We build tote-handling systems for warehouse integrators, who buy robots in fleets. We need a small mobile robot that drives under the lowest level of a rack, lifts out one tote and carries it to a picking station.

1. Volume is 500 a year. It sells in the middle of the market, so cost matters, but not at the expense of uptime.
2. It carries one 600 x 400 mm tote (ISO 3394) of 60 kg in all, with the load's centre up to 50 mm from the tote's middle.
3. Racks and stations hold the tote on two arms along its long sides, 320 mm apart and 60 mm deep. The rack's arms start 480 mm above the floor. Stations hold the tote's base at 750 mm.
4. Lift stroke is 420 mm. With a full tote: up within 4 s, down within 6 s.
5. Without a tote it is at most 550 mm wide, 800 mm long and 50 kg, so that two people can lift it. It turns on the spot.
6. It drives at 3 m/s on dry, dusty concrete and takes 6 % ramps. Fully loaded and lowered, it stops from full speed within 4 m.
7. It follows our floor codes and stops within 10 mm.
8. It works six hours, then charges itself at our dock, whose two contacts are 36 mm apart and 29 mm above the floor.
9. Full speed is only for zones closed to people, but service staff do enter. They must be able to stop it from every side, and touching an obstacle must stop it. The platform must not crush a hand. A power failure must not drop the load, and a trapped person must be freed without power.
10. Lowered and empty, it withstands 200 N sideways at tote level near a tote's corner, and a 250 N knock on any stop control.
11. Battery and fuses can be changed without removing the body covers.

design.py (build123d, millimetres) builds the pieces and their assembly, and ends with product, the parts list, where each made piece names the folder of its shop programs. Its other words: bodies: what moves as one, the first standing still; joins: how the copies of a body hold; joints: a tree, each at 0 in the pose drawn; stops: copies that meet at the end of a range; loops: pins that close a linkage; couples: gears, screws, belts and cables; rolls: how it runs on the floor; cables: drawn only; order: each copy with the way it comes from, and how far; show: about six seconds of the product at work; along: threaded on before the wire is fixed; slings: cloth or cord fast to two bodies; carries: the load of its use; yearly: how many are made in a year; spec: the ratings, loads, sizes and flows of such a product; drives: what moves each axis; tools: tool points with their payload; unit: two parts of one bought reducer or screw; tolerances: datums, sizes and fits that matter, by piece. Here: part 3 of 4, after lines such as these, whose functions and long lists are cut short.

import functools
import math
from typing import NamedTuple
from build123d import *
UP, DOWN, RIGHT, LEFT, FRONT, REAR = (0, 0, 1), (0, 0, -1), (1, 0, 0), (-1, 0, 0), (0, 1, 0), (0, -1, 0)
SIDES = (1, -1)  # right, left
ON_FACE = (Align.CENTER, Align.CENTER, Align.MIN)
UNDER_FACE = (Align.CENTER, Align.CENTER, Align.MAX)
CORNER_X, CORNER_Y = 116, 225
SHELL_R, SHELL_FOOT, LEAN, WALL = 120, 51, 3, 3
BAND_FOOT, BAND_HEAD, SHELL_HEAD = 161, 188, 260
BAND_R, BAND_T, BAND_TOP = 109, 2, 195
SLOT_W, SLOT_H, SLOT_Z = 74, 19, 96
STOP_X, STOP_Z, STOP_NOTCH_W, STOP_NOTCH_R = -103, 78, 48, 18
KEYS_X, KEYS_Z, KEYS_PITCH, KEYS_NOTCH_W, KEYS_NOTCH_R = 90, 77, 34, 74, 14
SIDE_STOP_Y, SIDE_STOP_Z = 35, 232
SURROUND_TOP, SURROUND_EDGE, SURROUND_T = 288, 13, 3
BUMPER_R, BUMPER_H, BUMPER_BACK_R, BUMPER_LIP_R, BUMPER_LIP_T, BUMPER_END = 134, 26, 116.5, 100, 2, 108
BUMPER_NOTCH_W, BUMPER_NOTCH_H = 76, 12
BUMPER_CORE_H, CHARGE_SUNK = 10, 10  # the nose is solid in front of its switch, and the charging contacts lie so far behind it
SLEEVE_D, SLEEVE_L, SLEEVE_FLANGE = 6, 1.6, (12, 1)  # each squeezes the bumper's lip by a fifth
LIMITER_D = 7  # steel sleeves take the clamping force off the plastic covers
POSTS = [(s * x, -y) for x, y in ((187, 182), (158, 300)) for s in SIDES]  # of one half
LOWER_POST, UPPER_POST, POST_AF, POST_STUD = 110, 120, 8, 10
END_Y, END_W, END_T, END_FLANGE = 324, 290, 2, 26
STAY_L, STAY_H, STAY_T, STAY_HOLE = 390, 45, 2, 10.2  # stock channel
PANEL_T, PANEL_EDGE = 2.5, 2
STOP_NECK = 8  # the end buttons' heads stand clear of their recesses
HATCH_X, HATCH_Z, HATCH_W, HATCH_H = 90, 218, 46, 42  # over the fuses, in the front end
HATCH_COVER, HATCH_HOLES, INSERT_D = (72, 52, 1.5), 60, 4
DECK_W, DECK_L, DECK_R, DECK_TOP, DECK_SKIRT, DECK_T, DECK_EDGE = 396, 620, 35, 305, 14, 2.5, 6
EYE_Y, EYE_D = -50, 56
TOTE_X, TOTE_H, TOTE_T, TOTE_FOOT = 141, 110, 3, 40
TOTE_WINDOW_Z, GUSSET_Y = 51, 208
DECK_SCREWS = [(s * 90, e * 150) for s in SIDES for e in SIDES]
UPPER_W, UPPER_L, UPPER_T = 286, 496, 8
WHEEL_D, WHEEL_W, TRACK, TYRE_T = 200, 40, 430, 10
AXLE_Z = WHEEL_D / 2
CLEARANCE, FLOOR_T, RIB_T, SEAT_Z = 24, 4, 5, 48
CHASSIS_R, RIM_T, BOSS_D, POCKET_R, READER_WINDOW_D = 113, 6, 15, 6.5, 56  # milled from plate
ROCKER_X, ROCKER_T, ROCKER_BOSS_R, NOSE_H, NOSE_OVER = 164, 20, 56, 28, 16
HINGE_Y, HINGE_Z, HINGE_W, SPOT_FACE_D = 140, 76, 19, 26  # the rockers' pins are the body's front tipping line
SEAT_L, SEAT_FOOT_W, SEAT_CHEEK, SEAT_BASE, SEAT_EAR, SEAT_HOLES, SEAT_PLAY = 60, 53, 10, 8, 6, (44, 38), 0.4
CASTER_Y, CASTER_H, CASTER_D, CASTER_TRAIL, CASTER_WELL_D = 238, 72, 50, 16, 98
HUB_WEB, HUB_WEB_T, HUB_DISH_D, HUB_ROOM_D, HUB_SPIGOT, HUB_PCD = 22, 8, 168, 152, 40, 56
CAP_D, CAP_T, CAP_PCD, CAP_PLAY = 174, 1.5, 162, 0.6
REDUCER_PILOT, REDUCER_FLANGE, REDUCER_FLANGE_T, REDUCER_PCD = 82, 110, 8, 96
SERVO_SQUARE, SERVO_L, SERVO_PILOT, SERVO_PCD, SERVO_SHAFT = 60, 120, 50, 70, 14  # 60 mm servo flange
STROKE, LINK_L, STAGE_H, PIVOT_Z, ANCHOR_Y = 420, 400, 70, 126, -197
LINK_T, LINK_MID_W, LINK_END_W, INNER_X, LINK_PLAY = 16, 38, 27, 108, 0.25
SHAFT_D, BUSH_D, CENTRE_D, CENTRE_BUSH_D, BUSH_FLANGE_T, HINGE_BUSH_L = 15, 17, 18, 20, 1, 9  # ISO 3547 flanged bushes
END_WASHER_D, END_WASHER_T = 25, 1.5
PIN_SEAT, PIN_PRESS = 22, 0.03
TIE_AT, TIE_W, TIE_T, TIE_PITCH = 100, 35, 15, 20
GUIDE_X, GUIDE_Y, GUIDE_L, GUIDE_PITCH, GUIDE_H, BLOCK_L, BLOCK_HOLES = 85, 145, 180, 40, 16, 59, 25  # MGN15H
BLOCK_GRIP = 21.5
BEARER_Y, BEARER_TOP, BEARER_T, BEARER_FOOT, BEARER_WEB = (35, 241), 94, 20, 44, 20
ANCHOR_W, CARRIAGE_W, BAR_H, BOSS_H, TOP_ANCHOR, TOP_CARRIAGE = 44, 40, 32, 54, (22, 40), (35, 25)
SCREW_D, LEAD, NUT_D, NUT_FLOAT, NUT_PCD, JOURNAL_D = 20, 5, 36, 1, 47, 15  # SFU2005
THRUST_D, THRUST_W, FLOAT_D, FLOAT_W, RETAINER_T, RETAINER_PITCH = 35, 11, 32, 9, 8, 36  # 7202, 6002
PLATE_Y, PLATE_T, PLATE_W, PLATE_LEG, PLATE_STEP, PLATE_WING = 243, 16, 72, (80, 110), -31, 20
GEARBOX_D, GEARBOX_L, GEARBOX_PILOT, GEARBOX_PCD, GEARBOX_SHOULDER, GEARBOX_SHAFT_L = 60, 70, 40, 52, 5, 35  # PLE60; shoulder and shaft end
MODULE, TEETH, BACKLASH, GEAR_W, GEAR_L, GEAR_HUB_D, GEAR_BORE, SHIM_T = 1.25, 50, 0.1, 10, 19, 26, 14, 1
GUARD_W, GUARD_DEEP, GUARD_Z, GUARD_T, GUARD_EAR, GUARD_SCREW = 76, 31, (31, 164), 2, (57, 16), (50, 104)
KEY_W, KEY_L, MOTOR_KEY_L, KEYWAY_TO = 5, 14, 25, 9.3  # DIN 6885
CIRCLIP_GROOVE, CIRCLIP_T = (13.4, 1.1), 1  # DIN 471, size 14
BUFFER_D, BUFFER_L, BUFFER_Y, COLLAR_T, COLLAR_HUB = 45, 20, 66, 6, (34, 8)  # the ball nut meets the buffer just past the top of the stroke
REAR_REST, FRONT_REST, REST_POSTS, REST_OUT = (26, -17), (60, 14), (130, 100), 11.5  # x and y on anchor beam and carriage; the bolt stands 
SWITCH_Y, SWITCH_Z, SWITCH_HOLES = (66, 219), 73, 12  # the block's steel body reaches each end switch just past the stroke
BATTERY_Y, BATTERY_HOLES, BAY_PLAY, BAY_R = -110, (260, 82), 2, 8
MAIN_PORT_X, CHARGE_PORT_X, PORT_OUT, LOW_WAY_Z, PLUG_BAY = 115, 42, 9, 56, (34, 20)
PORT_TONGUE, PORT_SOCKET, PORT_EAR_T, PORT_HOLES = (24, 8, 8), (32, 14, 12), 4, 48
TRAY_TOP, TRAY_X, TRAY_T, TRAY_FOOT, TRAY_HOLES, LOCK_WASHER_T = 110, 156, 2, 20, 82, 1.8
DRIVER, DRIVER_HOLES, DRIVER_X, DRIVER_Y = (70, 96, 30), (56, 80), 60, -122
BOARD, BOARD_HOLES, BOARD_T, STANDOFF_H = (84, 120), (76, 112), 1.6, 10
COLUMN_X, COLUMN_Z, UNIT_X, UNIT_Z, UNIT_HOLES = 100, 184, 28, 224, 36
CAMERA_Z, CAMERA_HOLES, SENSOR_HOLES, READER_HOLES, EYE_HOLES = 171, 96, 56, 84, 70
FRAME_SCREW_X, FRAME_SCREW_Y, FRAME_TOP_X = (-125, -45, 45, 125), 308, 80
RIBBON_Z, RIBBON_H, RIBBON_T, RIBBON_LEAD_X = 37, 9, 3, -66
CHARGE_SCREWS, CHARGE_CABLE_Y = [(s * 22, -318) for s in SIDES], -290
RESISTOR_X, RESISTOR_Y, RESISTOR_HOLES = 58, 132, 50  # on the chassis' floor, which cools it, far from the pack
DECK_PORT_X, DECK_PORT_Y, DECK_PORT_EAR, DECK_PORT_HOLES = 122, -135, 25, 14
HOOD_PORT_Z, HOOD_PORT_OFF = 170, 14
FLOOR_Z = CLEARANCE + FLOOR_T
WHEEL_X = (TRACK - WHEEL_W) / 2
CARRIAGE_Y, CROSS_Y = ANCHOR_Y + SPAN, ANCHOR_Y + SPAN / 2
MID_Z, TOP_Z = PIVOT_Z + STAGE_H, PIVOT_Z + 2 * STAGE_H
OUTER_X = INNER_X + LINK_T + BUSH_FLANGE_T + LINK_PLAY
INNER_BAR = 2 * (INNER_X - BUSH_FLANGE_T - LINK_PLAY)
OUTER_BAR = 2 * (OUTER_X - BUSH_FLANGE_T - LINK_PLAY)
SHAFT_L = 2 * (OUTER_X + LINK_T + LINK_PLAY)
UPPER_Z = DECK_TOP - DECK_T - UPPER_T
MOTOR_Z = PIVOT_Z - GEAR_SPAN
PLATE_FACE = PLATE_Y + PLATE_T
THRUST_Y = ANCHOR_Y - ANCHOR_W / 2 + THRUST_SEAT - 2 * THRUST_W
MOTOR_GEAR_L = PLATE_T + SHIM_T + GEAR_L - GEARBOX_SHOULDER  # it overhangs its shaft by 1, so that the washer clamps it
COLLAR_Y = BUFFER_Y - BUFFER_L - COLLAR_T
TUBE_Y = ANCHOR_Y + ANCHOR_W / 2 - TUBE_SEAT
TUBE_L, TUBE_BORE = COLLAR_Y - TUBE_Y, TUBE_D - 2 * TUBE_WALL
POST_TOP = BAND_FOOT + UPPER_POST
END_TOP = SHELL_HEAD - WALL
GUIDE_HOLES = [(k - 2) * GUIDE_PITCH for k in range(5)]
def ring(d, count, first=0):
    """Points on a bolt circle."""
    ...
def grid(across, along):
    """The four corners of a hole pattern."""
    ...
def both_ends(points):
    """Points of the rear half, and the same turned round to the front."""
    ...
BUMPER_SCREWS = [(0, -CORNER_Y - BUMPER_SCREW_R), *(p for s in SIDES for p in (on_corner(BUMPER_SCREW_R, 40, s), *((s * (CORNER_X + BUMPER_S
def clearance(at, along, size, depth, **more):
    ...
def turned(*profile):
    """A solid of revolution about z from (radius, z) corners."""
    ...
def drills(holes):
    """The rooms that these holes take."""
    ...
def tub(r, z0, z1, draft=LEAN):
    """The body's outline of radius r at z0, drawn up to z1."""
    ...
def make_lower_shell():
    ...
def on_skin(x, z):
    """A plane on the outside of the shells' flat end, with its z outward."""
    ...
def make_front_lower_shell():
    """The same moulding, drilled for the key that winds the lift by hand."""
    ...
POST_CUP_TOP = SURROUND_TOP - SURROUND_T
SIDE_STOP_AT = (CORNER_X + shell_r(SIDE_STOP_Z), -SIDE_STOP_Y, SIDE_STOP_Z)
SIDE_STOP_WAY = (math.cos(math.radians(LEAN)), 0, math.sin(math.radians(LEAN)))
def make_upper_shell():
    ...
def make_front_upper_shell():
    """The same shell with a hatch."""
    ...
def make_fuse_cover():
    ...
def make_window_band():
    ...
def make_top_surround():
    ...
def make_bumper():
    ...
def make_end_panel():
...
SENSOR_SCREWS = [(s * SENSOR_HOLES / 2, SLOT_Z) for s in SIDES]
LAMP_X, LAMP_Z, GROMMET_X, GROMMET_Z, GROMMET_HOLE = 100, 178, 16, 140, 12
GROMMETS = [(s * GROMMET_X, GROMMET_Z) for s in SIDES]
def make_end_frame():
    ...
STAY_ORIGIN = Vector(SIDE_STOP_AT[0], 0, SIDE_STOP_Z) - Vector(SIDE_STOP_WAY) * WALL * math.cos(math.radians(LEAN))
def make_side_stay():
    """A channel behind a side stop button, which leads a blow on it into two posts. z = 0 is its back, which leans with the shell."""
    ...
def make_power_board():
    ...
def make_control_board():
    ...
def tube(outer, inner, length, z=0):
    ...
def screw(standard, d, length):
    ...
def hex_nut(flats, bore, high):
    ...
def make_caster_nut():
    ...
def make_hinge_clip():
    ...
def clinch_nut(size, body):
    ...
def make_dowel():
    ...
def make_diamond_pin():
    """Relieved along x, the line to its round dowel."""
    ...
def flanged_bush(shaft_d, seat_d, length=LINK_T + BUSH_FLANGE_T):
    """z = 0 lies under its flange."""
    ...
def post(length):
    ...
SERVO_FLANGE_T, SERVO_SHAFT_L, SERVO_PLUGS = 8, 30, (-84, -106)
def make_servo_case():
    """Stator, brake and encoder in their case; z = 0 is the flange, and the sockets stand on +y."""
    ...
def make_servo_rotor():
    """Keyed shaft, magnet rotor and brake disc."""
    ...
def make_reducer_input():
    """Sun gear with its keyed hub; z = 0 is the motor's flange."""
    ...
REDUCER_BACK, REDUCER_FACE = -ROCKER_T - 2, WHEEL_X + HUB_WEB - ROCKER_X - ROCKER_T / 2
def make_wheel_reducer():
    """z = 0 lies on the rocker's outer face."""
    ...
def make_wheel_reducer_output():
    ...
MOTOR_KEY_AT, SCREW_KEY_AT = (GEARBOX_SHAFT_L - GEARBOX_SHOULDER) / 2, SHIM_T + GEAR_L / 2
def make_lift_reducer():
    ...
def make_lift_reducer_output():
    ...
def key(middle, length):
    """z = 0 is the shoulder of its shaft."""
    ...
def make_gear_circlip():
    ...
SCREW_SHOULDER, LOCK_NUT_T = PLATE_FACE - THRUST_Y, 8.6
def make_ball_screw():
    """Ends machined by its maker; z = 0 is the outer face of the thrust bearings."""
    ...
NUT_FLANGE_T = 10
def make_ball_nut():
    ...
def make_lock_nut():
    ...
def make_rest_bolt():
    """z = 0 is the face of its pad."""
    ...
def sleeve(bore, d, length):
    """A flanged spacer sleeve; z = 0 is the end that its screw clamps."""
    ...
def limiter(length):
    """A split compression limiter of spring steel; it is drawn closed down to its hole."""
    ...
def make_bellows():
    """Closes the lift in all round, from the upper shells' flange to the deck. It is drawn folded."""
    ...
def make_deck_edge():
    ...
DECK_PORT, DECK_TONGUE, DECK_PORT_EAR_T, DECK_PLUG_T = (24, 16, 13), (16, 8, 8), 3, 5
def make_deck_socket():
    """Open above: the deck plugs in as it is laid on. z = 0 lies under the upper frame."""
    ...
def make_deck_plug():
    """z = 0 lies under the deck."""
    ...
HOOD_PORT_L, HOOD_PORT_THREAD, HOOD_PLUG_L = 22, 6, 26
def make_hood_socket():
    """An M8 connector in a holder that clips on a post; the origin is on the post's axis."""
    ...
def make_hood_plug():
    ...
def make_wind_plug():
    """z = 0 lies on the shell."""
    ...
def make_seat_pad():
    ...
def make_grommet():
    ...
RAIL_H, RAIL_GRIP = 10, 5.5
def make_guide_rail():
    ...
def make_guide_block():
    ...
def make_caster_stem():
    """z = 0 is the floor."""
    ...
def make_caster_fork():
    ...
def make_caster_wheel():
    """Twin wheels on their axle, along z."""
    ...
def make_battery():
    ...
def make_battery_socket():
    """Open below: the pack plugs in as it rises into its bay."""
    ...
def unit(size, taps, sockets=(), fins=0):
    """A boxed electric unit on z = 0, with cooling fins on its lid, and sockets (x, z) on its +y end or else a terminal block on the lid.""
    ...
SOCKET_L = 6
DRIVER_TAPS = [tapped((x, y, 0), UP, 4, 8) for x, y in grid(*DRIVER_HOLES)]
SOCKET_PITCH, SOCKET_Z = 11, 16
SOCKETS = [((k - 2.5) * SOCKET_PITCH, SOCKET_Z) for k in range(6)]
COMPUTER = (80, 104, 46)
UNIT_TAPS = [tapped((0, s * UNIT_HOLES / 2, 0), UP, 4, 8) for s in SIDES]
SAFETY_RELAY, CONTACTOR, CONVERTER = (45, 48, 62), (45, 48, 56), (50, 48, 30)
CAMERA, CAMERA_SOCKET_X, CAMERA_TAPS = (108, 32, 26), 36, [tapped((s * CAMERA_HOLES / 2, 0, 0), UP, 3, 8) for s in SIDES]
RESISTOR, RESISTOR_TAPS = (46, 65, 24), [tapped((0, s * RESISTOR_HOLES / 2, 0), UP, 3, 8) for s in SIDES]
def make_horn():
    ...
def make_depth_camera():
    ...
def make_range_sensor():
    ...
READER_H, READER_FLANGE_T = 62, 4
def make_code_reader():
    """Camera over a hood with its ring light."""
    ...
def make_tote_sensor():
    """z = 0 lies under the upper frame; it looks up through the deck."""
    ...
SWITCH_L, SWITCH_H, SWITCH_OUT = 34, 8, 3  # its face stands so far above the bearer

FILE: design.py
def make_end_switch():
    with BuildPart() as part:
        with Locations((BEARER_TOP + SWITCH_OUT - SWITCH_Z, 0, 0)):  # its face, 1 under the steel body of the passing block
            Box(SWITCH_L, 10, SWITCH_H, align=(Align.MAX, Align.CENTER, Align.MIN))
        add(drills([clearance((s * SWITCH_HOLES / 2, 0, SWITCH_H), DOWN, 3, SWITCH_H) for s in SIDES]), mode=Mode.SUBTRACT)
    return part.part


STOP_BODY, KEY_BODY = 30, 26


def stop_button(neck=0):
    head = [(14, 9), (20, 10), (20, 15), (18, 18), (11, 20), (10, 19.2), (8, 19.2), (7, 20), (0, 20.5)]
    return turned((0, -STOP_BODY), (11, -STOP_BODY), (11, 0), (22, 0), (22, 2), (14, 3), *((r, z + neck) for r, z in head))


def make_push_button():
    return turned((0, -KEY_BODY), (9.5, -KEY_BODY), (9.5, 0), (11, 0), (11, 9), (10, 10), (8, 10), (8, 9), (7.5, 9), (7.5, 11), (0, 11.5))


ISOLATOR = (36, 36, 32)


def make_isolator():
    """z = 0 lies behind the end frame; its knob is narrower than its threaded neck."""
    with BuildPart() as part:
        Box(*ISOLATOR, align=UNDER_FACE)
        chamfer(part.edges().filter_by(Axis.Z), 1)
        Cylinder(9.5, 11, align=ON_FACE)
        with BuildSketch():
            SlotOverall(18, 6, rotation=90)
        extrude(amount=24)
    return part.part


def make_lamp():
    with BuildPart() as part:
        Box(70, 10, 1.5, align=ON_FACE)
        with GridLocations(14, 0, 5, 1):
            Box(5, 5, 3, align=ON_FACE)
    return part.part


CLIP_AXIS = 4


def make_cable_clip():
    with BuildPart() as part:
        Box(12, 7, 1, align=ON_FACE)
        with BuildSketch(Plane.YZ):
            with Locations((0, CLIP_AXIS)):
                Circle(CLIP_AXIS - 0.8)
                Circle(1.8, mode=Mode.SUBTRACT)
        extrude(amount=2.5, both=True)
    return part.part


P_CLIP_OFF, P_CLIP_T, MOTOR_CABLE_D = 13, 1, 8


def make_p_clip():
    """Holds a wheel motor's cable; z = 0 lies under its foot, and its loop hangs below."""
    with BuildPart() as part:
        with BuildSketch(Plane.XZ):
            with Locations((P_CLIP_OFF, -MOTOR_CABLE_D / 2)):
                Circle(MOTOR_CABLE_D / 2 + P_CLIP_T)
                Circle(MOTOR_CABLE_D / 2, mode=Mode.SUBTRACT)
            Polygon((-5, 0), (P_CLIP_OFF - 1, 0), (P_CLIP_OFF - 1, P_CLIP_T - 0.2), (P_CLIP_OFF - 3, P_CLIP_T), (-5, P_CLIP_T), align=None)
        extrude(amount=5, both=True)
        add(drills([clearance((0, 0, 0), UP, 4, P_CLIP_T)]), mode=Mode.SUBTRACT)
    return part.part


HARNESS_CLAMP, HARNESS_CLAMP_Y = (42, 15, 10), 60


def make_harness_clamp():
    """A loop for the cables that lie side by side; z = 0 is its adhesive foot."""
    long, high, wide = HARNESS_CLAMP
    with BuildPart() as part:
        Box(wide + 8, high, 1.5, align=ON_FACE)
        with BuildSketch(Plane.YZ):
            with Locations((0, long / 2 + 1.5)):
                RectangleRounded(high + 2, long + 2, 5)
                RectangleRounded(high, long, 4, mode=Mode.SUBTRACT)
        extrude(amount=wide / 2, both=True)
    return part.part


def make_antenna():
    with BuildPart() as part:
        Box(40, 12, 1.5, align=ON_FACE)
    return part.part


def make_ribbon_switch():
    with BuildPart() as part:
        add(tub(CHASSIS_R + RIBBON_T, RIBBON_Z, RIBBON_Z + RIBBON_H, 0))
        add(tub(CHASSIS_R, RIBBON_Z, RIBBON_Z + RIBBON_H, 0), mode=Mode.SUBTRACT)
        split(bisect_by=Plane.XZ.offset(BUMPER_END + 4), keep=Keep.TOP)
    return part.part


CHARGE_FOOT = CLEARANCE - 4


def make_charging_block():
    face, back, wide = -CORNER_Y - BUMPER_R + CHARGE_SUNK + 1, -CORNER_Y - CHASSIS_R - 1, BUMPER_NOTCH_W - 2
    with BuildPart() as part:
        with BuildSketch(Plane.YZ):
            top = CLEARANCE + BUMPER_NOTCH_H - 0.5
            Polygon((face + 3, CHARGE_FOOT), (CHARGE_CABLE_Y + 10, CHARGE_FOOT), (CHARGE_CABLE_Y + 10, CLEARANCE), (back, CLEARANCE), (back, top), (face, top), (face, CHARGE_FOOT + 3), align=None)
        extrude(amount=wide / 2, both=True)
        with Locations(*((s * 18, face, CLEARANCE + 5) for s in SIDES)):  # contacts
            Box(28, 2, 9)
        add(drills([clearance((x, y, CHARGE_FOOT), UP, 4, 4, sink=9) for x, y in CHARGE_SCREWS]), mode=Mode.SUBTRACT)
    return part.part


def make_antistatic_strap():
    with BuildPart() as part:
        with BuildSketch(Plane.YZ):
            Polygon((8, CLEARANCE), (-9, CLEARANCE), (-30, 2.5), (-50, 2.5), (-50, 0.5), (-29, 0.5), (-8, CLEARANCE - 2), (8, CLEARANCE - 2), align=None)
        extrude(amount=8, both=True)
        add(drills([clearance((0, 0, CLEARANCE), DOWN, 4, 2)]), mode=Mode.SUBTRACT)
    return part.part


# ================================================================ Where every copy stands (right before left, rear before front)


def at(point, z=UP, x=None):
    return Location(Plane(point, x_dir=x or (FRONT if abs(z[0]) > 0.5 else RIGHT), z_dir=z))


def out(side):
    return (side, 0, 0)


def at_ends(places):
    """Places in the rear half, then the same turned round to the front."""
    return [end * p for end in (Location(), Rot(0, 0, 180)) for p in places]


def in_front(*places):
    """Places in the rear half, turned round to the front."""
    return at_ends(places)[len(places):]


def on_frame(x, z, behind=0, way=REAR):
    """On the rear end frame, so far behind its outer face. A unit that faces inward has its sockets below."""
    return at((x, behind - END_Y, z), way)


def under(places, face, way=UP):
    """Screws or nuts at these (x, y) spots on a level face."""
    return [at((x, y, face), way) for x, y in places]


def link_place(x, start, end):
    """Its +z face, with the bushes' flanges, looks toward the middle."""
    run = Vector(0, end[0] - start[0], end[1] - start[1])
    return at((x, (start[0] + end[0]) / 2, (start[1] + end[1]) / 2), out(-math.copysign(1, x)), tuple(run.normalized()))


def clip_places(link, face):
    """Along the upper edge of a link's inner (1) or outer (-1) face."""
    off = math.copysign(CLIP_OFF, Plane(link).y_dir.Z)
    return [link * at((x, off, face * LINK_T / 2), (0, 0, face)) for x in CLIPS_AT]


LOW_FIXED, LOW_MOVING, MID_REAR, MID_FRONT = (ANCHOR_Y, PIVOT_Z), (CARRIAGE_Y, PIVOT_Z), (ANCHOR_Y, MID_Z), (CARRIAGE_Y, MID_Z)
TOP_FIXED, TOP_MOVING, LOW_CROSS, TOP_CROSS = (ANCHOR_Y, TOP_Z), (CARRIAGE_Y, TOP_Z), (CROSS_Y, PIVOT_Z + STAGE_H / 2), (CROSS_Y, MID_Z + STAGE_H / 2)
INNER_RUNS, OUTER_RUNS = [(LOW_MOVING, MID_REAR), (TOP_FIXED, MID_FRONT)], [(LOW_FIXED, MID_FRONT), (TOP_MOVING, MID_REAR)]
INNER_LINKS = [link_place(s * (INNER_X + LINK_T / 2), *run) for run in INNER_RUNS for s in SIDES]
OUTER_LINKS = [link_place(s * (OUTER_X + LINK_T / 2), *run) for run in OUTER_RUNS for s in SIDES]
CROSSINGS, JUNCTIONS = [LOW_CROSS, TOP_CROSS], [MID_FRONT, MID_REAR]
BARS = [(LOW_FIXED, OUTER_BAR), (LOW_MOVING, INNER_BAR), (TOP_FIXED, INNER_BAR), (TOP_MOVING, OUTER_BAR)]
PIVOT_ENDS = [*((pivot, length / 2 - PIN_SEAT + PIN_L) for pivot, length in BARS), *((pivot, SHAFT_L / 2) for pivot in CROSSINGS + JUNCTIONS)]
SEATS = [*(at((s * ROCKER_X, HINGE_Y, SEAT_Z), UP, out(s)) for s in SIDES), at((0, -CASTER_Y, SEAT_Z), UP, REAR)]
HINGES = [p * at((0, 0, SEAT_PIN_Z), RIGHT, DOWN) for p in SEATS]
REDUCERS = [at((s * (ROCKER_X + ROCKER_T / 2), 0, AXLE_Z), out(s), (0, s, 0)) for s in SIDES]
GEARBOX = at((0, PLATE_Y, MOTOR_Z), FRONT, DOWN)
SERVOS = [*(p * Pos(0, 0, REDUCER_BACK) for p in REDUCERS), GEARBOX * Pos(0, 0, -GEARBOX_L)]
WHEELS = [at((s * WHEEL_X, 0, AXLE_Z), out(s), (0, s, 0)) for s in SIDES]
BALL_SCREW = at((0, THRUST_Y, PIVOT_Z), FRONT, DOWN)
BALL_NUT = at((0, CARRIAGE_Y + CARRIAGE_W / 2, PIVOT_Z), FRONT)
MESH = Rot(0, 0, 180 / TEETH)
SCREW_END, MOTOR_END = at((0, PLATE_FACE, PIVOT_Z), FRONT, DOWN), GEARBOX * Pos(0, 0, GEARBOX_SHOULDER) * MESH
PIN_PAIRS = [(DOWELS[k], DOWELS[k + 1]) for k in range(0, len(DOWELS), 2)]
RAILS = [at((s * GUIDE_X, GUIDE_Y, z), way) for z, way in ((BEARER_TOP, UP), (UPPER_Z, DOWN)) for s in SIDES]
BLOCKS = [at((s * GUIDE_X, CARRIAGE_Y, z), way) for z, way in ((BEARER_TOP, UP), (UPPER_Z, DOWN)) for s in SIDES]
TOTE_RAILS = at_ends([Pos(TOTE_X, 0, DECK_TOP)])
SIDE_STOP = at(SIDE_STOP_AT, SIDE_STOP_WAY)
COLUMNS, BOARDS = at_ends([on_frame(COLUMN_X, COLUMN_Z, END_T, FRONT)]), at_ends([at((-COLUMN_X, STANDOFF_H - END_Y, COLUMN_Z), FRONT, LEFT)])
UNITS = at_ends([on_frame(s * UNIT_X, UNIT_Z, END_T, FRONT) for s in (-1, 1)])
STOPS = [*at_ends([on_frame(STOP_X, STOP_Z, -PANEL_T)]), *at_ends([SIDE_STOP])]
*KEYS, MAIN_SWITCH = at_ends([on_frame(KEYS_X + s * KEYS_PITCH / 2, KEYS_Z, -PANEL_T) for s in SIDES])
HATCH = in_front(Location(on_skin(-HATCH_X, HATCH_Z)))[0]
HOOD_PORTS = at_ends([Pos(*POSTS[3], HOOD_PORT_Z)])
RESTS = [(s * x, pivot + y) for (x, y), pivot in ((REAR_REST, ANCHOR_Y), (FRONT_REST, CARRIAGE_Y)) for s in SIDES]

REST_FACES = [UPPER_Z] * 2 + [UPPER_Z - GUIDE_H - TOP_CARRIAGE[1]] * 2
CLIPS_AT, CLIP_OFF = (-125, -50, 50, 125), 12
SHELL_SCREWS = both_ends([(s * FRAME_TOP_X, -FRAME_SCREW_Y) for s in SIDES])
FLIP, SWITCH_X = Rot(180, 0, 0), GUIDE_X - BEARER_T / 2

PLACES = {
    **dict.fromkeys(("Chassis", "Driver tray", "Top surround", "Deck", "Charging block", "Gear guard", "Battery lid", "Bellows", "Deck edge"), [Location()]),
    **dict.fromkeys(("Window band", "Bumper", "End panel", "End frame", "Ribbon switch"), at_ends([Location()])),
    **dict.fromkeys(("Lower shell", "Upper shell"), [Location()]),
    **dict.fromkeys(("Front lower shell", "Front upper shell"), in_front(Location())),
    "Wind plug": in_front(Location(on_skin(0, PIVOT_Z))),
    "Fuse cover": [HATCH],
    "Cover insert": [HATCH * Pos(s * HATCH_HOLES / 2, 0) for s in SIDES],
    "Hinge seat": SEATS,
    "Seat pad": [p * Pos(0, 0, SEAT_BASE) for p in SEATS],
    "Hinge pin": HINGES,
    "Hinge clip": [p * Pos(0, 0, s * (CLIP_AT + CLIP_GROOVE_W / 2) - CLIP_T / 2) for p in HINGES for s in SIDES],
    "Hinge bush": [p * flip * Pos(0, 0, HINGE_W / 2) for p in HINGES for flip in (Location(), FLIP)],
    "Rocker": [at((s * ROCKER_X, 0, AXLE_Z), RIGHT) for s in SIDES],
    "Caster beam": [at((0, -CASTER_Y, HINGE_Z), REAR)],
    "Caster stem": under(CASTERS, 0),
    "Caster fork": under(CASTERS, 0),
    "Caster wheel": [at((x, y - CASTER_TRAIL, CASTER_D / 2), RIGHT) for x, y in CASTERS],
    "Caster washer": under(CASTERS, CASTER_H + NOSE_H),
    "Caster nut": under(CASTERS, CASTER_H + NOSE_H + 2),
    **dict.fromkeys(("Wheel reducer", "Wheel reducer output"), REDUCERS),
    **dict.fromkeys(("Wheel motor", "Wheel motor rotor", "Wheel reducer input"), SERVOS[:2]),
    **dict.fromkeys(("Lift motor", "Lift motor rotor", "Lift reducer input"), SERVOS[2:]),
    "Lift reducer": [GEARBOX],
    "Lift reducer output": [GEARBOX * MESH],
    **dict.fromkeys(("Wheel hub", "Tyre"), WHEELS),
    "Wheel cap": [p * Pos(0, 0, WHEEL_W - CAP_T) for p in WHEELS],
    "Dowel": under([a for a, _ in PIN_PAIRS], SEAT_Z - 9),
    "Diamond pin": [at((*b, SEAT_Z - 9), UP, tuple(Vector(b) - Vector(a))) for a, b in PIN_PAIRS],
    "Bearer": [Pos(s * GUIDE_X, 0, 0) for s in SIDES],
    "Guide rail": RAILS,
    "Guide block": BLOCKS,
    **{name: [at((0, y, PIVOT_Z), FRONT)] for name, y in (("Stop tube", TUBE_Y), ("Stop collar", COLLAR_Y), ("Stop buffer", COLLAR_Y + COLLAR_T))},
    "Rear rest post": under(RESTS[:2], PIVOT_Z + BOSS_H / 2),
    "Front rest post": under(RESTS[2:], PIVOT_Z + BAR_H / 2),
    "Rest nut": [Pos(*spot, z - REST_OUT) for spot, z in zip(RESTS, REST_FACES)],
    "Rest bolt": [Pos(*spot, z) for spot, z in zip(RESTS, REST_FACES)],
    "Harness clamp": [at((s * (GUIDE_X + BEARER_T / 2), HARNESS_CLAMP_Y, LOW_WAY_Z), out(s)) for s in SIDES],
    "End switch": [at((SWITCH_X, y, SWITCH_Z), LEFT, UP) for y in SWITCH_Y],
    "Anchor beam": [Pos(0, *LOW_FIXED)],
    "Carriage": [Pos(0, *LOW_MOVING)],
    "Top anchor": [Pos(0, *TOP_FIXED)],
    "Top carriage": [Pos(0, *TOP_MOVING)],
    "Link pin": [at((s * (length / 2 - PIN_SEAT), *pivot), out(s)) for pivot, length in BARS for s in SIDES],
    "Ball screw": [BALL_SCREW],
    "Ball nut": [BALL_NUT],
    **dict.fromkeys(("Thrust bearing inner", "Thrust bearing outer"), [BALL_SCREW * Pos(0, 0, k * THRUST_W) for k in (1, 0)]),
    **dict.fromkeys(("Floating bearing inner", "Floating bearing outer"), [BALL_SCREW * Pos(0, 0, SCREW_SHOULDER - FLOAT_W)]),
    "Bearing retainer": [BALL_SCREW * FLIP],
    "Lock nut": [BALL_SCREW * FLIP],
    "Drive plate": [Pos(0, PLATE_Y, PIVOT_Z)],
    **dict.fromkeys(("Key", "Gear shim"), [SCREW_END]),
    "Lift gear": [SCREW_END * Pos(0, 0, SHIM_T)],
    "Gear circlip": [SCREW_END * Pos(0, 0, SHIM_T + GEAR_L + CIRCLIP_GROOVE[1] - CIRCLIP_T)],
    **dict.fromkeys(("Motor key", "Motor gear"), [MOTOR_END]),
    "Gear washer": [MOTOR_END * Pos(0, 0, MOTOR_GEAR_L)],
    "Inner link": INNER_LINKS,
    "Outer link": OUTER_LINKS,
    "Inner bush": [p * Pos(x, 0, LINK_T / 2) for p in INNER_LINKS for x in LINK_EYES[::2]],
    "Outer bush": [p * Pos(x, 0, LINK_T / 2) for p in OUTER_LINKS for x in LINK_EYES[::2]],
    "Centre bush": [p * Pos(0, 0, LINK_T / 2) for p in OUTER_LINKS],
    "Tie bar": [p * Pos(TIE_AT, 0, INNER_X + LINK_T / 2) * at((0, 0, 0), FRONT, UP) for p in INNER_LINKS[::2]],
    "Cable clip": [p for links, face in ((OUTER_LINKS[:2], -1), (INNER_LINKS[2:], 1)) for link in links for p in clip_places(link, face)],
    "Centre shaft": [at((0, *pivot), RIGHT) for pivot in CROSSINGS],
    "Cross shaft": [at((0, *pivot), RIGHT) for pivot in JUNCTIONS],
    "Shaft washer": [at((s * x, *pivot), out(s)) for pivot, x in PIVOT_ENDS for s in SIDES],
    "Upper frame": [Pos(0, 0, UPPER_Z)],
    "Tote sensor": [Pos(0, EYE_Y, UPPER_Z)],
    "Deck socket": [Pos(DECK_PORT_X, DECK_PORT_Y, UPPER_Z)],
    "Deck plug": [Pos(DECK_PORT_X, DECK_PORT_Y, UPPER_Z + UPPER_T)],
    "Hood socket": HOOD_PORTS,
    "Hood plug": [p * Pos(0, HOOD_PORT_OFF, HOOD_PORT_L + 1) for p in HOOD_PORTS],
    "Tote rail": TOTE_RAILS,
    "Gusset": [p * at((-TOTE_T, e * GUSSET_Y - TOTE_T / 2, TOTE_T), FRONT, LEFT) for p in TOTE_RAILS for e in SIDES],
    "Battery": [Pos(0, BATTERY_Y, CLEARANCE)],
    "Battery socket": [at((*port, SEAT_Z), UP, out(e)) for port, e in zip(PORTS, SIDES)],
    "Tray lock washer": under(TRAY_SCREWS, SEAT_Z + TRAY_T),
    "Servo driver": [*(Pos(s * DRIVER_X, DRIVER_Y, TRAY_TOP) for s in SIDES), COLUMNS[1]],
    "Braking resistor": [at((RESISTOR_X, RESISTOR_Y, FLOOR_Z), UP, LEFT)],
    "Code reader": [Pos(0, 0, SEAT_Z)],
    "P-clip": at_ends([Pos(*READER_SCREWS[0], SEAT_Z + READER_FLANGE_T)]),
    "Computer": COLUMNS[:1],
    "Control board": BOARDS[:1],
    "Power board": BOARDS[1:],
    "Safety relay": UNITS[:1],
    "Horn": UNITS[1:2],
    "Contactor": UNITS[2:3],
    "Converter": UNITS[3:],
    "Depth camera": at_ends([on_frame(0, CAMERA_Z, END_T, FRONT)]),
    "Range sensor": at_ends([on_frame(0, SLOT_Z)]),
    "Lamp": at_ends([on_frame(s * LAMP_X, LAMP_Z) for s in SIDES]),
    "Antenna": [at((s * (CORNER_X + BAND_R - BAND_T), -190, LAMP_Z + 2), out(-s)) for s in SIDES],
    "End stop button": STOPS[:2],
    "Stop button": STOPS[2:],
    "Stop button nut": [p * Pos(0, 0, -grip) * FLIP for p, grip in zip(STOPS, [PANEL_T + END_T] * 2 + [(Vector(SIDE_STOP_AT) - STAY_ORIGIN).dot(Vector(SIDE_STOP_WAY)) + STAY_T] * 2)],
    "Side stay": at_ends([at(STAY_ORIGIN, tuple(-Vector(SIDE_STOP_WAY)))]),
    "Grommet": at_ends([on_frame(x, z) for x, z in GROMMETS]),
    "Bumper sleeve": under(both_ends(BUMPER_SCREWS), SEAT_Z),
    "Push button": KEYS,
    "Push button nut": [p * Pos(0, 0, -PANEL_T - END_T) * FLIP for p in KEYS],
    "Isolator": [MAIN_SWITCH * Pos(0, 0, -PANEL_T - END_T)],
    "Isolator nut": [MAIN_SWITCH],
    "Standoff": at_ends([on_frame(x, z, 0, FRONT) for x, z in STANDOFFS]),
    "Foot nut": under(FRAME_SCREWS, SEAT_Z + END_T),
    "Top nut": under(SHELL_SCREWS, END_TOP - END_T, DOWN),
    "Shell sleeve": under(SHELL_SCREWS, END_TOP),
    "Cup sleeve": under(both_ends(POSTS), POST_TOP),
    "Surround sleeve": under(both_ends(POSTS), POST_CUP_TOP),
    "Tab sleeve": under(both_ends(POSTS), BAND_FOOT - WALL),
    "Lower post": under(both_ends(POSTS), SEAT_Z),
    "Upper post": under(both_ends(POSTS), BAND_FOOT),
    "Antistatic strap": [Pos(*STRAP_SCREW)],
}

# Each screw by its job: standard, size, length and places.
SCREWS = {
    "Seat screw": ("ISO4762", 6, 25, under(ROCKER_SEAT_SCREWS + BEAM_SEAT_SCREWS, SEAT_Z + SEAT_BASE + SEAT_EAR)),
    "Reducer screw": ("ISO4762", 6, 20, [p * Pos(x, y, REDUCER_FLANGE_T) for p in REDUCERS for x, y in ring(REDUCER_PCD, 6)]),
    "Motor screw": ("ISO4762", 5, 16, [p * Pos(x, y, -SERVO_FLANGE_T) * FLIP for p in SERVOS for x, y in ring(SERVO_PCD, 4, 45)]),
    "Wheel screw": ("ISO4762", 6, 20, [p * Pos(x, y, HUB_FACE) for p in WHEELS for x, y in ring(HUB_PCD, 6)]),
    "Cap screw, thread lock": ("ISO7380", 4, 8, [p * Pos(x, y, WHEEL_W) for p in WHEELS for x, y in ring(CAP_PCD, 4, 45)]),
    "Rail screw": ("ISO4762", 3, 12, [p * Pos(0, y, RAIL_GRIP) for p in RAILS for y in GUIDE_HOLES]),
    "Block screw": ("ISO4762", 3, 25, [p * Pos(x, y, GUIDE_H + BLOCK_GRIP) for p in BLOCKS for x, y in grid(BLOCK_HOLES, BLOCK_HOLES)]),
    "Switch screw": ("ISO4762", 3, 16, [at((SWITCH_X - SWITCH_H, y, z), LEFT) for y, z in SWITCH_SCREWS]),
    "Base screw": ("ISO4762", 6, 30, under(BASE_SCREWS, CLEARANCE + BASE_SCREW_SUNK, DOWN)),
    "Retainer screw, thread lock": ("ISO4762", 5, 20, [BALL_SCREW * FLIP * Pos(x, y, RETAINER_T) for x, y in grid(RETAINER_PITCH, RETAINER_PITCH)]),
    "Ball nut screw": ("ISO4762", 6, 20, [BALL_NUT * Pos(x, y, NUT_FLANGE_T) for x, y in NUT_SCREWS]),
    "Gearbox screw": ("ISO7380", 5, 25, [GEARBOX * Pos(x, y, PLATE_T) for x, y in ring(GEARBOX_PCD, 4, 45)]),
    "Gear screw, thread lock": ("ISO7380", 5, 12, [p * Pos(0, 0, END_WASHER_T) for p in PLACES["Gear washer"]]),
    "Guard screw, thread lock": ("ISO7380", 4, 8, [at((s * GUARD_SCREW[0], PLATE_FACE + GUARD_T, GUARD_SCREW[1]), FRONT) for s in SIDES]),
    "Tie screw": ("ISO4762", 6, 30, [p * Pos(h.at[0], 0, -LINK_T / 2) * FLIP for p in INNER_LINKS for h in TIE_HOLES]),
    "Shaft screw, thread lock": ("ISO7380", 6, 12, [p * Pos(0, 0, END_WASHER_T) for p in PLACES["Shaft washer"]]),
    "Top anchor screw, thread lock": ("ISO10642", 5, 20, under([(x, ANCHOR_Y) for x in TOP_ANCHOR_SCREW_X], UPPER_Z + UPPER_T)),
    "Tote sensor screw, thread lock": ("ISO7380", 4, 10, under(EYE_SCREWS, UPPER_Z - 4, DOWN)),
    "Deck socket screw, thread lock": ("ISO7380", 3, 10, under(DECK_PORT_SCREWS, UPPER_Z - DECK_PORT_EAR_T, DOWN)),
    "Deck screw, thread lock": ("ISO7380", 5, 10, under(DECK_SCREWS, DECK_TOP)),
    "Tote rail screw, thread lock": ("ISO7380", 5, 12, under(DECK_HOLES[len(DECK_SCREWS):], DECK_TOP + TOTE_T)),
    "Tray screw": ("ISO4762", 5, 12, under(TRAY_SCREWS, SEAT_Z + TRAY_T + LOCK_WASHER_T)),
    "Battery screw, thread lock": ("ISO10642", 4, 10, under(BATTERY_SCREWS, LID_Z, DOWN)),
    "Lid screw, thread lock": ("ISO10642", 4, 10, under(LID_SCREWS, LID_Z, DOWN)),
    "Socket screw": ("ISO4762", 4, 12, under(PORT_SCREWS, SEAT_Z + PORT_EAR_T)),
    "Driver screw, thread lock": ("ISO7380", 4, 8, under(DRIVER_SCREWS, TRAY_TOP - TRAY_T, DOWN)),
    "Resistor screw, thread lock": ("ISO7380", 3, 10, under(RESISTOR_SCREWS, CLEARANCE, DOWN)),
    "Reader screw": ("ISO4762", 4, 12, under(READER_SCREWS, SEAT_Z + READER_FLANGE_T + P_CLIP_T)),
    "Unit screw, thread lock": ("ISO7380", 4, 8, at_ends([on_frame(x, z) for x, z in COLUMN_SCREWS + UNIT_SCREWS])),
    "Camera screw": ("ISO7380", 3, 8, at_ends([on_frame(x, z) for x, z in CAMERA_SCREWS])),
    "Sensor screw": ("ISO7380", 3, 8, at_ends([on_frame(x, z, END_T, FRONT) for x, z in SENSOR_SCREWS])),
    "Board screw": ("ISO7380", 3, 8, [p * Pos(x, y, BOARD_T) for p in BOARDS for x, y in grid(*BOARD_HOLES)]),
    "Frame screw": ("ISO7380", 5, 30, under(FRAME_SCREWS, CLEARANCE, DOWN)),
    "Charging block screw": ("ISO10642", 4, 12, under(CHARGE_SCREWS, CHARGE_FOOT, DOWN)),
    "Strap screw": ("ISO7380", 4, 10, under([STRAP_SCREW], CLEARANCE - 2, DOWN)),
    "Bumper screw, thread lock": ("ISO7380", 4, 10, under(both_ends(BUMPER_SCREWS), SEAT_Z + SLEEVE_L + SLEEVE_FLANGE[1])),
    "Shell screw": ("ISO7380", 4, 10, under(SHELL_SCREWS, SHELL_HEAD + SLEEVE_FLANGE[1])),
    "Cover screw": ("ISO7380", 3, 6, [p * Pos(0, 0, HATCH_COVER[2]) for p in PLACES["Cover insert"]]),
    "Surround screw": ("ISO7380", 5, 20, under(both_ends(POSTS), SURROUND_TOP + SLEEVE_FLANGE[1])),
}
PLACES.update({name: row[3] for name, row in SCREWS.items()})


def placed(name, piece=None):
    piece = screw(*SCREWS[name][:3]) if piece is None else piece
    return [place * piece for place in PLACES[name]]


if __name__ == "__main__":
    bush, servo_case, servo_rotor, sun = flanged_bush(SHAFT_D, BUSH_D), make_servo_case(), make_servo_rotor(), make_reducer_input()
    assembly = Compound(children=[
        *placed("Chassis", make_chassis()),  # Chassis
        *placed("Hinge seat", make_hinge_seat()),  # Hinge seat
        *placed("Seat screw"),  # Seat screw
        *placed("Seat pad", make_seat_pad()),  # Seat pad
        *placed("Hinge pin", make_hinge_pin()),  # Hinge pin
        *placed("Hinge clip", make_hinge_clip()),  # Hinge clip
        *placed("Hinge bush", flanged_bush(SHAFT_D, BUSH_D, HINGE_BUSH_L)),  # Hinge bush
        *placed("Rocker", make_rocker()),  # Rocker
        *placed("Caster beam", make_caster_beam()),  # Caster beam
        *placed("Caster stem", make_caster_stem()),  # Caster stem
        *placed("Caster fork", make_caster_fork()),  # Caster fork
        *placed("Caster wheel", make_caster_wheel()),  # Caster wheel
        *placed("Caster washer", tube(20, 10.5, 2)),  # Caster washer
        *placed("Caster nut", make_caster_nut()),  # Caster nut
        *placed("Wheel reducer", make_wheel_reducer()),  # Wheel reducer
        *placed("Wheel reducer output", make_wheel_reducer_output()),  # Wheel reducer output
        *placed("Wheel reducer input", sun),  # Wheel reducer input
        *placed("Reducer screw"),  # Reducer screw
        *placed("Wheel motor", servo_case),  # Wheel motor
        *placed("Wheel motor rotor", servo_rotor),  # Wheel motor rotor
        *placed("Motor screw"),  # Motor screw
        *placed("Wheel hub", make_wheel_hub()),  # Wheel hub
        *placed("Tyre", make_tyre()),  # Tyre
        *placed("Wheel screw"),  # Wheel screw
        *placed("Wheel cap", make_wheel_cap()),  # Wheel cap
        *placed("Cap screw, thread lock"),  # Cap screw, thread lock
        *placed("Dowel", make_dowel()),  # Dowel
        *placed("Diamond pin", make_diamond_pin()),  # Diamond pin
        *placed("Bearer", make_bearer()),  # Bearer
        *placed("Base screw"),  # Base screw
        *placed("Guide rail", make_guide_rail()),  # Guide rail
        *placed("Rail screw"),  # Rail screw
        *placed("Guide block", make_guide_block()),  # Guide block
        *placed("Block screw"),  # Block screw
        *placed("Harness clamp", make_harness_clamp()),  # Harness clamp
        *placed("End switch", make_end_switch()),  # End switch
        *placed("Switch screw"),  # Switch screw
        *placed("Anchor beam", make_anchor_beam()),  # Anchor beam
        *placed("Stop tube", make_stop_tube()),  # Stop tube
        *placed("Stop collar", make_stop_collar()),  # Stop collar
        *placed("Stop buffer", tube(BUFFER_D, TUBE_BORE, BUFFER_L)),  # Stop buffer
        *placed("Thrust bearing inner", tube(21.4, JOURNAL_D, THRUST_W)),  # Thrust bearing inner
        *placed("Thrust bearing outer", tube(THRUST_D, 21.5, THRUST_W)),  # Thrust bearing outer
        *placed("Bearing retainer", make_bearing_retainer()),  # Bearing retainer
        *placed("Retainer screw, thread lock"),  # Retainer screw, thread lock
        *placed("Lock nut", make_lock_nut()),  # Lock nut
        *placed("Ball screw", make_ball_screw()),  # Ball screw
        *placed("Ball nut", make_ball_nut()),  # Ball nut
        *placed("Ball nut screw"),  # Ball nut screw
        *placed("Carriage", make_carriage()),  # Carriage
        *placed("Rear rest post", post(REST_POSTS[0])),  # Rear rest post
        *placed("Front rest post", post(REST_POSTS[1])),  # Front rest post
        *placed("Rest bolt", make_rest_bolt()),  # Rest bolt
        *placed("Rest nut", hex_nut(8, 5, 2.5)),  # Rest nut
        *placed("Drive plate", make_drive_plate()),  # Drive plate
        *placed("Floating bearing inner", tube(20.4, JOURNAL_D, FLOAT_W)),  # Floating bearing inner
        *placed("Floating bearing outer", tube(FLOAT_D, 20.5, FLOAT_W)),  # Floating bearing outer
        *placed("Lift reducer", make_lift_reducer()),  # Lift reducer
        *placed("Lift reducer output", make_lift_reducer_output()),  # Lift reducer output
        *placed("Lift reducer input", sun),  # Lift reducer input
        *placed("Gearbox screw"),  # Gearbox screw
        *placed("Lift motor", servo_case),  # Lift motor
        *placed("Lift motor rotor", servo_rotor),  # Lift motor rotor
        *placed("Gear shim", tube(20, GEAR_BORE, SHIM_T)),  # Gear shim
        *placed("Key", key(SCREW_KEY_AT, KEY_L)),  # Key
        *placed("Lift gear", make_lift_gear()),  # Lift gear
        *placed("Gear circlip", make_gear_circlip()),  # Gear circlip
        *placed("Motor key", key(MOTOR_KEY_AT, MOTOR_KEY_L)),  # Motor key
        *placed("Motor gear", make_motor_gear()),  # Motor gear
        *placed("Gear washer", tube(20, 5.3, END_WASHER_T)),  # Gear washer
        *placed("Gear screw, thread lock"),  # Gear screw, thread lock
        *placed("Gear guard", make_gear_guard()),  # Gear guard
        *placed("Guard screw, thread lock"),  # Guard screw, thread lock
        *placed("Link pin", make_link_pin()),  # Link pin
        *placed("Inner link", make_inner_link()),  # Inner link
        *placed("Inner bush", bush),  # Inner bush
        *placed("Tie bar", make_tie_bar()),  # Tie bar
        *placed("Tie screw"),  # Tie screw
        *placed("Outer link", make_outer_link()),  # Outer link
        *placed("Outer bush", bush),  # Outer bush
        *placed("Centre bush", flanged_bush(CENTRE_D, CENTRE_BUSH_D)),  # Centre bush
        *placed("Cable clip", make_cable_clip()),  # Cable clip
        *placed("Centre shaft", make_centre_shaft()),  # Centre shaft
        *placed("Cross shaft", make_cross_shaft()),  # Cross shaft
        *placed("Shaft washer", tube(END_WASHER_D, 6.4, END_WASHER_T)),  # Shaft washer
        *placed("Shaft screw, thread lock"),  # Shaft screw, thread lock
        *placed("Top anchor", make_top_anchor()),  # Top anchor
        *placed("Top anchor screw, thread lock"),  # Top anchor screw, thread lock
        *placed("Top carriage", make_top_carriage()),  # Top carriage
        *placed("Upper frame", make_upper_frame()),  # Upper frame
        *placed("Tote sensor", make_tote_sensor()),  # Tote sensor
        *placed("Tote sensor screw, thread lock"),  # Tote sensor screw, thread lock
        *placed("Deck socket", make_deck_socket()),  # Deck socket
        *placed("Deck socket screw, thread lock"),  # Deck socket screw, thread lock
        *placed("Deck plug", make_deck_plug()),  # Deck plug
        *placed("Deck", make_deck()),  # Deck
        *placed("Deck edge", make_deck_edge()),  # Deck edge
        *placed("Bellows", make_bellows()),  # Bellows
        *placed("Deck screw, thread lock"),  # Deck screw, thread lock
        *placed("Tote rail", make_tote_rail()),  # Tote rail
        *placed("Gusset", make_gusset()),  # Gusset
        *placed("Tote rail screw, thread lock"),  # Tote rail screw, thread lock
        *placed("Battery", make_battery()),  # Battery
        *placed("Battery socket", make_battery_socket()),  # Battery socket
        *placed("Socket screw"),  # Socket screw
        *placed("Battery lid", make_battery_lid()),  # Battery lid
        *placed("Battery screw, thread lock"),  # Battery screw, thread lock
        *placed("Lid screw, thread lock"),  # Lid screw, thread lock
        *placed("Driver tray", make_driver_tray()),  # Driver tray
        *placed("Tray lock washer", tube(10.8, 5.4, LOCK_WASHER_T)),  # Tray lock washer
        *placed("Tray screw"),  # Tray screw
        *placed("Servo driver", unit(DRIVER, DRIVER_TAPS, SOCKETS, 7)),  # Servo driver
        *placed("Driver screw, thread lock"),  # Driver screw, thread lock
        *placed("Braking resistor", unit(RESISTOR, RESISTOR_TAPS, [(0, SOCKET_Z)], 4)),  # Braking resistor
        *placed("Resistor screw, thread lock"),  # Resistor screw, thread lock
        *placed("Code reader", make_code_reader()),  # Code reader
        *placed("Reader screw"),  # Reader screw
        *placed("P-clip", make_p_clip()),  # P-clip
        *placed("Charging block", make_charging_block()),  # Charging block
        *placed("Charging block screw"),  # Charging block screw
        *placed("Antistatic strap", make_antistatic_strap()),  # Antistatic strap
        *placed("Strap screw"),  # Strap screw
        *placed("End frame", make_end_frame()),  # End frame

        *placed("Foot nut", clinch_nut(5, 8.7)),  # Foot nut
        *placed("Top nut", clinch_nut(4, 7.9)),  # Top nut
        *placed("Standoff", tube(4.2, 3, STANDOFF_H)),  # Standoff
        *placed("Frame screw"),  # Frame screw
        *placed("Computer", unit(COMPUTER, DRIVER_TAPS, SOCKETS, 9)),  # Computer
        *placed("Safety relay", unit(SAFETY_RELAY, UNIT_TAPS)),  # Safety relay
        *placed("Horn", make_horn()),  # Horn
        *placed("Contactor", unit(CONTACTOR, UNIT_TAPS)),  # Contactor
        *placed("Converter", unit(CONVERTER, UNIT_TAPS, fins=6)),  # Converter
        *placed("Unit screw, thread lock"),  # Unit screw, thread lock
        *placed("Control board", make_control_board()),  # Control board
        *placed("Power board", make_power_board()),  # Power board
        *placed("Board screw"),  # Board screw
        *placed("Depth camera", make_depth_camera()),  # Depth camera
        *placed("Camera screw"),  # Camera screw
        *placed("Range sensor", make_range_sensor()),  # Range sensor
        *placed("Sensor screw"),  # Sensor screw
        *placed("Lamp", make_lamp()),  # Lamp
        *placed("Grommet", make_grommet()),  # Grommet
        *placed("End panel", make_end_panel()),  # End panel
        *placed("End stop button", stop_button(STOP_NECK)),  # End stop button
        *placed("Stop button", stop_button()),  # Stop button
        *placed("Stop button nut", hex_nut(27, 22, 5)),  # Stop button nut
        *placed("Push button", make_push_button()),  # Push button
        *placed("Push button nut", hex_nut(22, 19, 3)),  # Push button nut
        *placed("Isolator", make_isolator()),  # Isolator
        *placed("Isolator nut", hex_nut(22, 19, 3)),  # Isolator nut
        *placed("Ribbon switch", make_ribbon_switch()),  # Ribbon switch
        *placed("Bumper", make_bumper()),  # Bumper
        *placed("Bumper sleeve", sleeve(4.3, SLEEVE_D, SLEEVE_L)),  # Bumper sleeve
        *placed("Bumper screw, thread lock"),  # Bumper screw, thread lock
        *placed("Lower post", post(LOWER_POST)),  # Lower post
        *placed("Upper post", post(UPPER_POST)),  # Upper post
        *placed("Lower shell", make_lower_shell()),  # Lower shell
        *placed("Front lower shell", make_front_lower_shell()),  # Front lower shell
        *placed("Wind plug", make_wind_plug()),  # Wind plug
        *placed("Tab sleeve", limiter(WALL)),  # Tab sleeve
        *placed("Window band", make_window_band()),  # Window band
        *placed("Antenna", make_antenna()),  # Antenna
        *placed("Side stay", make_side_stay()),  # Side stay
        *placed("Hood socket", make_hood_socket()),  # Hood socket
        *placed("Hood plug", make_hood_plug()),  # Hood plug
        *placed("Upper shell", make_upper_shell()),  # Upper shell
        *placed("Front upper shell", make_front_upper_shell()),  # Front upper shell
        *placed("Cover insert", tube(INSERT_D, 3, WALL, -WALL)),  # Cover insert
        *placed("Fuse cover", make_fuse_cover()),  # Fuse cover
        *placed("Cover screw"),  # Cover screw
        *placed("Cup sleeve", limiter(POST_CUP_TOP - POST_TOP)),  # Cup sleeve
        *placed("Shell sleeve", sleeve(4.3, SLEEVE_D, WALL)),  # Shell sleeve
        *placed("Shell screw"),  # Shell screw
        *placed("Top surround", make_top_surround()),  # Top surround
        *placed("Surround sleeve", sleeve(5.6, LIMITER_D, SURROUND_T)),  # Surround sleeve
        *placed("Surround screw"),  # Surround screw
    ])


# ================================================================ Harness

# Upright plugs on the two boards, from the board's middle. Both boards take the fittings of their own end of the robot.
END_PLUGS = {"ribbon": (-27, -52), "key": (-5, -52), "stop": (6, -52), "side stop": (22, -52),
             "near lamp": (-36, -43), "far lamp": (-27, -43), "range": (-18, -43), "trunk": (19, -41)}
CONTROL_PLUGS = {**END_PLUGS, "power": (-15, -52), "deck edge": (-7, -43), "drives": (26, -22), "tote": (34, -8), "computer": (-33, -22), "horn": (-36, 9), "relay": (-18, 46)}
POWER_PLUGS = {**END_PLUGS, "cut-out": (-15, -52), "high switch": (-6, -43), "low switch": (-6, -35), "right drive": (28, -22), "left drive": (6, -22), "lift drive": (-16, -22),
               "converter": (-34, -28), "contactor": (-18, 46), "coil": (-36, 44), "battery": (24, 46), "battery data": (34, -31)}
BOARD_FACE = END_Y - STANDOFF_H - BOARD_T
BEND = 3.6  # radius of a bend, in diameters
CORE_D, BUS_CABLE_D = 5.5, 6.5
POLE_PITCH = 7.2  # XT60


def rounded(corners, radius):
    """Points and directions along a way through these corners."""
    corners = [Vector(c) for c in corners]
    points = [(corners[0], (corners[1] - corners[0]).normalized())]
    for before, corner, after in zip(corners, corners[1:], corners[2:]):
        a, b = (corner - before).normalized(), (after - corner).normalized()
        half = math.radians(a.get_angle(b)) / 2
        reach = max(radius * math.tan(half), 3)
        crest = (corner + (b - a).normalized() * reach * math.tan(half / 2), (a + b).normalized())
        points += [(corner - a * reach, a), *[crest] * (half > math.pi / 8), (corner + b * reach, b)]
    points.append((corners[-1], (corners[-1] - corners[-2]).normalized()))
    return [p for p, following in zip(points, [*points[1:], None]) if following is None or (following[0] - p[0]).length > 1]


def cable(d, colour, *runs):
    """A run is a body and the corners of the way on it; a bare list of corners lies on the chassis."""
    runs = [run if isinstance(run[0], str) else ("chassis", *run) for run in runs]
    through = [[body, [round(v, 2) for v in point], [round(v, 3) + 0 for v in way]] for body, *corners in runs for point, way in rounded(corners, BEND * d)]
    return {"d": d, "finish": f"{colour} rubber", "through": through}


def plug(name, depth, end=-1, pole=0):
    """The first two corners from a board's plug, or from its left (-1) or right (1) pole: rear (-1) is the control board, front (1) the power board."""
    u, v = (POWER_PLUGS if end > 0 else CONTROL_PLUGS)[name]
    return [(end * (COLUMN_X + u + pole * POLE_PITCH / 2), end * y, COLUMN_Z + v) for y in (BOARD_FACE, depth)]


def port(k, across):
    """Where a cable's contact meets the pack, in the main (0) or the charge socket (1)."""
    return (PORTS[k][0] + across, PORTS[k][1] + SIDES[k] * PORT_TONGUE[1] / 2, SEAT_Z + PORT_SOCKET[2] / 2)


def tray_socket(side, k, reach):
    """The last two corners into a wheel driver; its sockets count from the middle of the robot."""
    x, y = side * (DRIVER_X + SOCKETS[k][0]), DRIVER_Y + DRIVER[1] / 2 + SOCKET_L
    return [(x, y + reach, TRAY_TOP + SOCKET_Z), (x, y, TRAY_TOP + SOCKET_Z)]


def column_socket(end, k, drop):
    """The last two corners up into the computer (-1) or the lift driver (1)."""
    x, y, z = -end * (COLUMN_X + SOCKETS[k][0]), end * (END_Y - END_T - SOCKET_Z), COLUMN_Z - (DRIVER if end > 0 else COMPUTER)[1] / 2 - SOCKET_L
    return [(x, y, z - drop), (x, y, z)]


def lid(x, end, size, reach):
    """The last two corners onto a unit's terminal block."""
    y = END_Y - END_T - size[2] - SOCKET_L
    return [(x, end * (y - reach), UNIT_Z), (x, end * y, UNIT_Z)]


def end_cables(end):
    """From the buttons, lamps and switches of one end to its board. The side button's lead hangs in a loop, so that the hood lifts 250 before it is unplugged."""
    turn = lambda *corners: [(-end * x, -end * y, z) for x, y, z in corners]
    home = lambda name, depth: plug(name, depth, end)[::-1]
    key_foot, stop_back, rim = KEYS_Z - 9.5, STOP_BODY - END_Y - PANEL_T, -CORNER_Y - CHASSIS_R
    side_stop = Vector(SIDE_STOP_AT) - Vector(SIDE_STOP_WAY) * STOP_BODY
    x, y, plug_top = POSTS[3][0], POSTS[3][1] + HOOD_PORT_OFF, HOOD_PORT_Z + HOOD_PORT_L + 1 + HOOD_PLUG_L
    keys = [("key", KEYS_X + KEYS_PITCH / 2, 53, -86), *[("power", KEYS_X - KEYS_PITCH / 2, 56.5, -80)] * (end < 0)]
    return [
        cable(4, "yellow", turn((STOP_X, stop_back, STOP_Z), (STOP_X, -280, STOP_Z)) + home("stop", 280)),
        cable(4, "yellow", turn((-side_stop.X, SIDE_STOP_Y, side_stop.Z), (-179, SIDE_STOP_Y, 230), (-179, 4, 230), (-206, -50, 230), (-206, -222, 230), (-204, -222, 125), (-188, -260, 125),
                                (-188, -260, 238), (x, y, 238), (x, y, plug_top))),
        cable(4, "yellow", turn((x, y, HOOD_PORT_Z), (x, y, 132)) + home("side stop", 297)),
        cable(3, "yellow", turn((RIBBON_LEAD_X, rim + 0.5, RIBBON_Z + 3), (RIBBON_LEAD_X, -285, RIBBON_Z + 3)) + home("ribbon", 292)),
        *(cable(3, "grey", turn((across, -301.5, key_foot), (across, -301.5, z), (up, -301.5, z)) + home(name, 301.5)) for name, across, z, up in keys),
        cable(3, "grey", turn((0, -END_Y, SLOT_Z), (0, -299, SLOT_Z)) + home("range", 299)),
        *(cable(2, "grey", turn((s * 66, -325.2, LAMP_Z - 5), (s * 66, -325.5, 156), (s * GROMMET_X, -329, GROMMET_Z), (s * GROMMET_X, -depth, GROMMET_Z), (-44, -depth, z)) + home(name, depth))
          for name, s, depth, z in (("near lamp", -1, 304.5, GROMMET_Z), ("far lamp", 1, 301, 149))),
    ]


def wheel_cables(s, hand):
    """Motor and brake in a loop round the front of the motor, away from the lift, and through a clip under it; the encoder in a loop over the motor."""
    top, face = AXLE_Z + SERVO_SQUARE / 2 + 5, ROCKER_X + ROCKER_T / 2 + REDUCER_BACK
    power, encoder = (s * (face + z) for z in SERVO_PLUGS)
    clip_x, clip_z = s * (READER_HOLES / 2 + P_CLIP_OFF), SEAT_Z + READER_FLANGE_T - MOTOR_CABLE_D / 2
    return [
        cable(MOTOR_CABLE_D, "orange", (f"{hand} rocker", (power, 12, top), (power, 45, top), (s * 61, 45, 105)),
              [(s * 56, 45, 78), (clip_x, 45, clip_z), (clip_x, -39, clip_z), *tray_socket(s, 2, 29)]),
        cable(4, "green", (f"{hand} rocker", (encoder, 12, top), (encoder, 45, top), (s * 84, 45, top), (s * 84, -20, top)), tray_socket(s, 4, 6)),
    ]


def beside(x, start, end, share):
    """A point above a link's centre line, at a share of its length."""
    a, b = Vector(x, *start), Vector(x, *end)
    return a + (b - a) * share + Vector(0, a.Z - b.Z, b.Y - a.Y).normalized() * math.copysign(CLIP_OFF, b.Y - a.Y)


def up_the_links(s, colour, start, end):
    """A cable from the chassis to the deck: in clips along two links, with a free loop at each pivot."""
    outside, inside, z = s * (OUTER_X + LINK_T + CLIP_AXIS), s * (INNER_X - CLIP_AXIS), PIVOT_Z + CLIP_OFF
    return cable(3, colour, [*start, (s * 176, -240, 150), (s * 176, ANCHOR_Y, z), (s * 163, ANCHOR_Y, z)],
                 ("lower outer links", (s * 160, ANCHOR_Y, z), beside(outside, LOW_FIXED, MID_FRONT, 0), beside(outside, LOW_FIXED, MID_FRONT, 0.88), (outside, 226, 210), (s * 131, 226, 210)),
                 ("upper inner links", (s * 118, 226, 210), (inside, 226, 210), beside(inside, MID_FRONT, TOP_FIXED, 0.12), beside(inside, MID_FRONT, TOP_FIXED, 0.94), (s * 90, -172, 274)),
                 ("deck", *end))


LIFT_PLUG_Y = [PLATE_Y - GEARBOX_L + z for z in SERVO_PLUGS]
LIFT_PLUG_X = -SERVO_SQUARE / 2 - 10
CAMERA_SOCKET = (END_Y - END_T - SOCKET_Z, CAMERA_Z - CAMERA[1] / 2 - SOCKET_L)
ANTENNA_X = CORNER_X + BAND_R - BAND_T - 1.5
POLES = ((-1, "red"), (1, "black"))
ISOLATOR_SIDE = KEYS_PITCH / 2 - KEYS_X + ISOLATOR[0] / 2
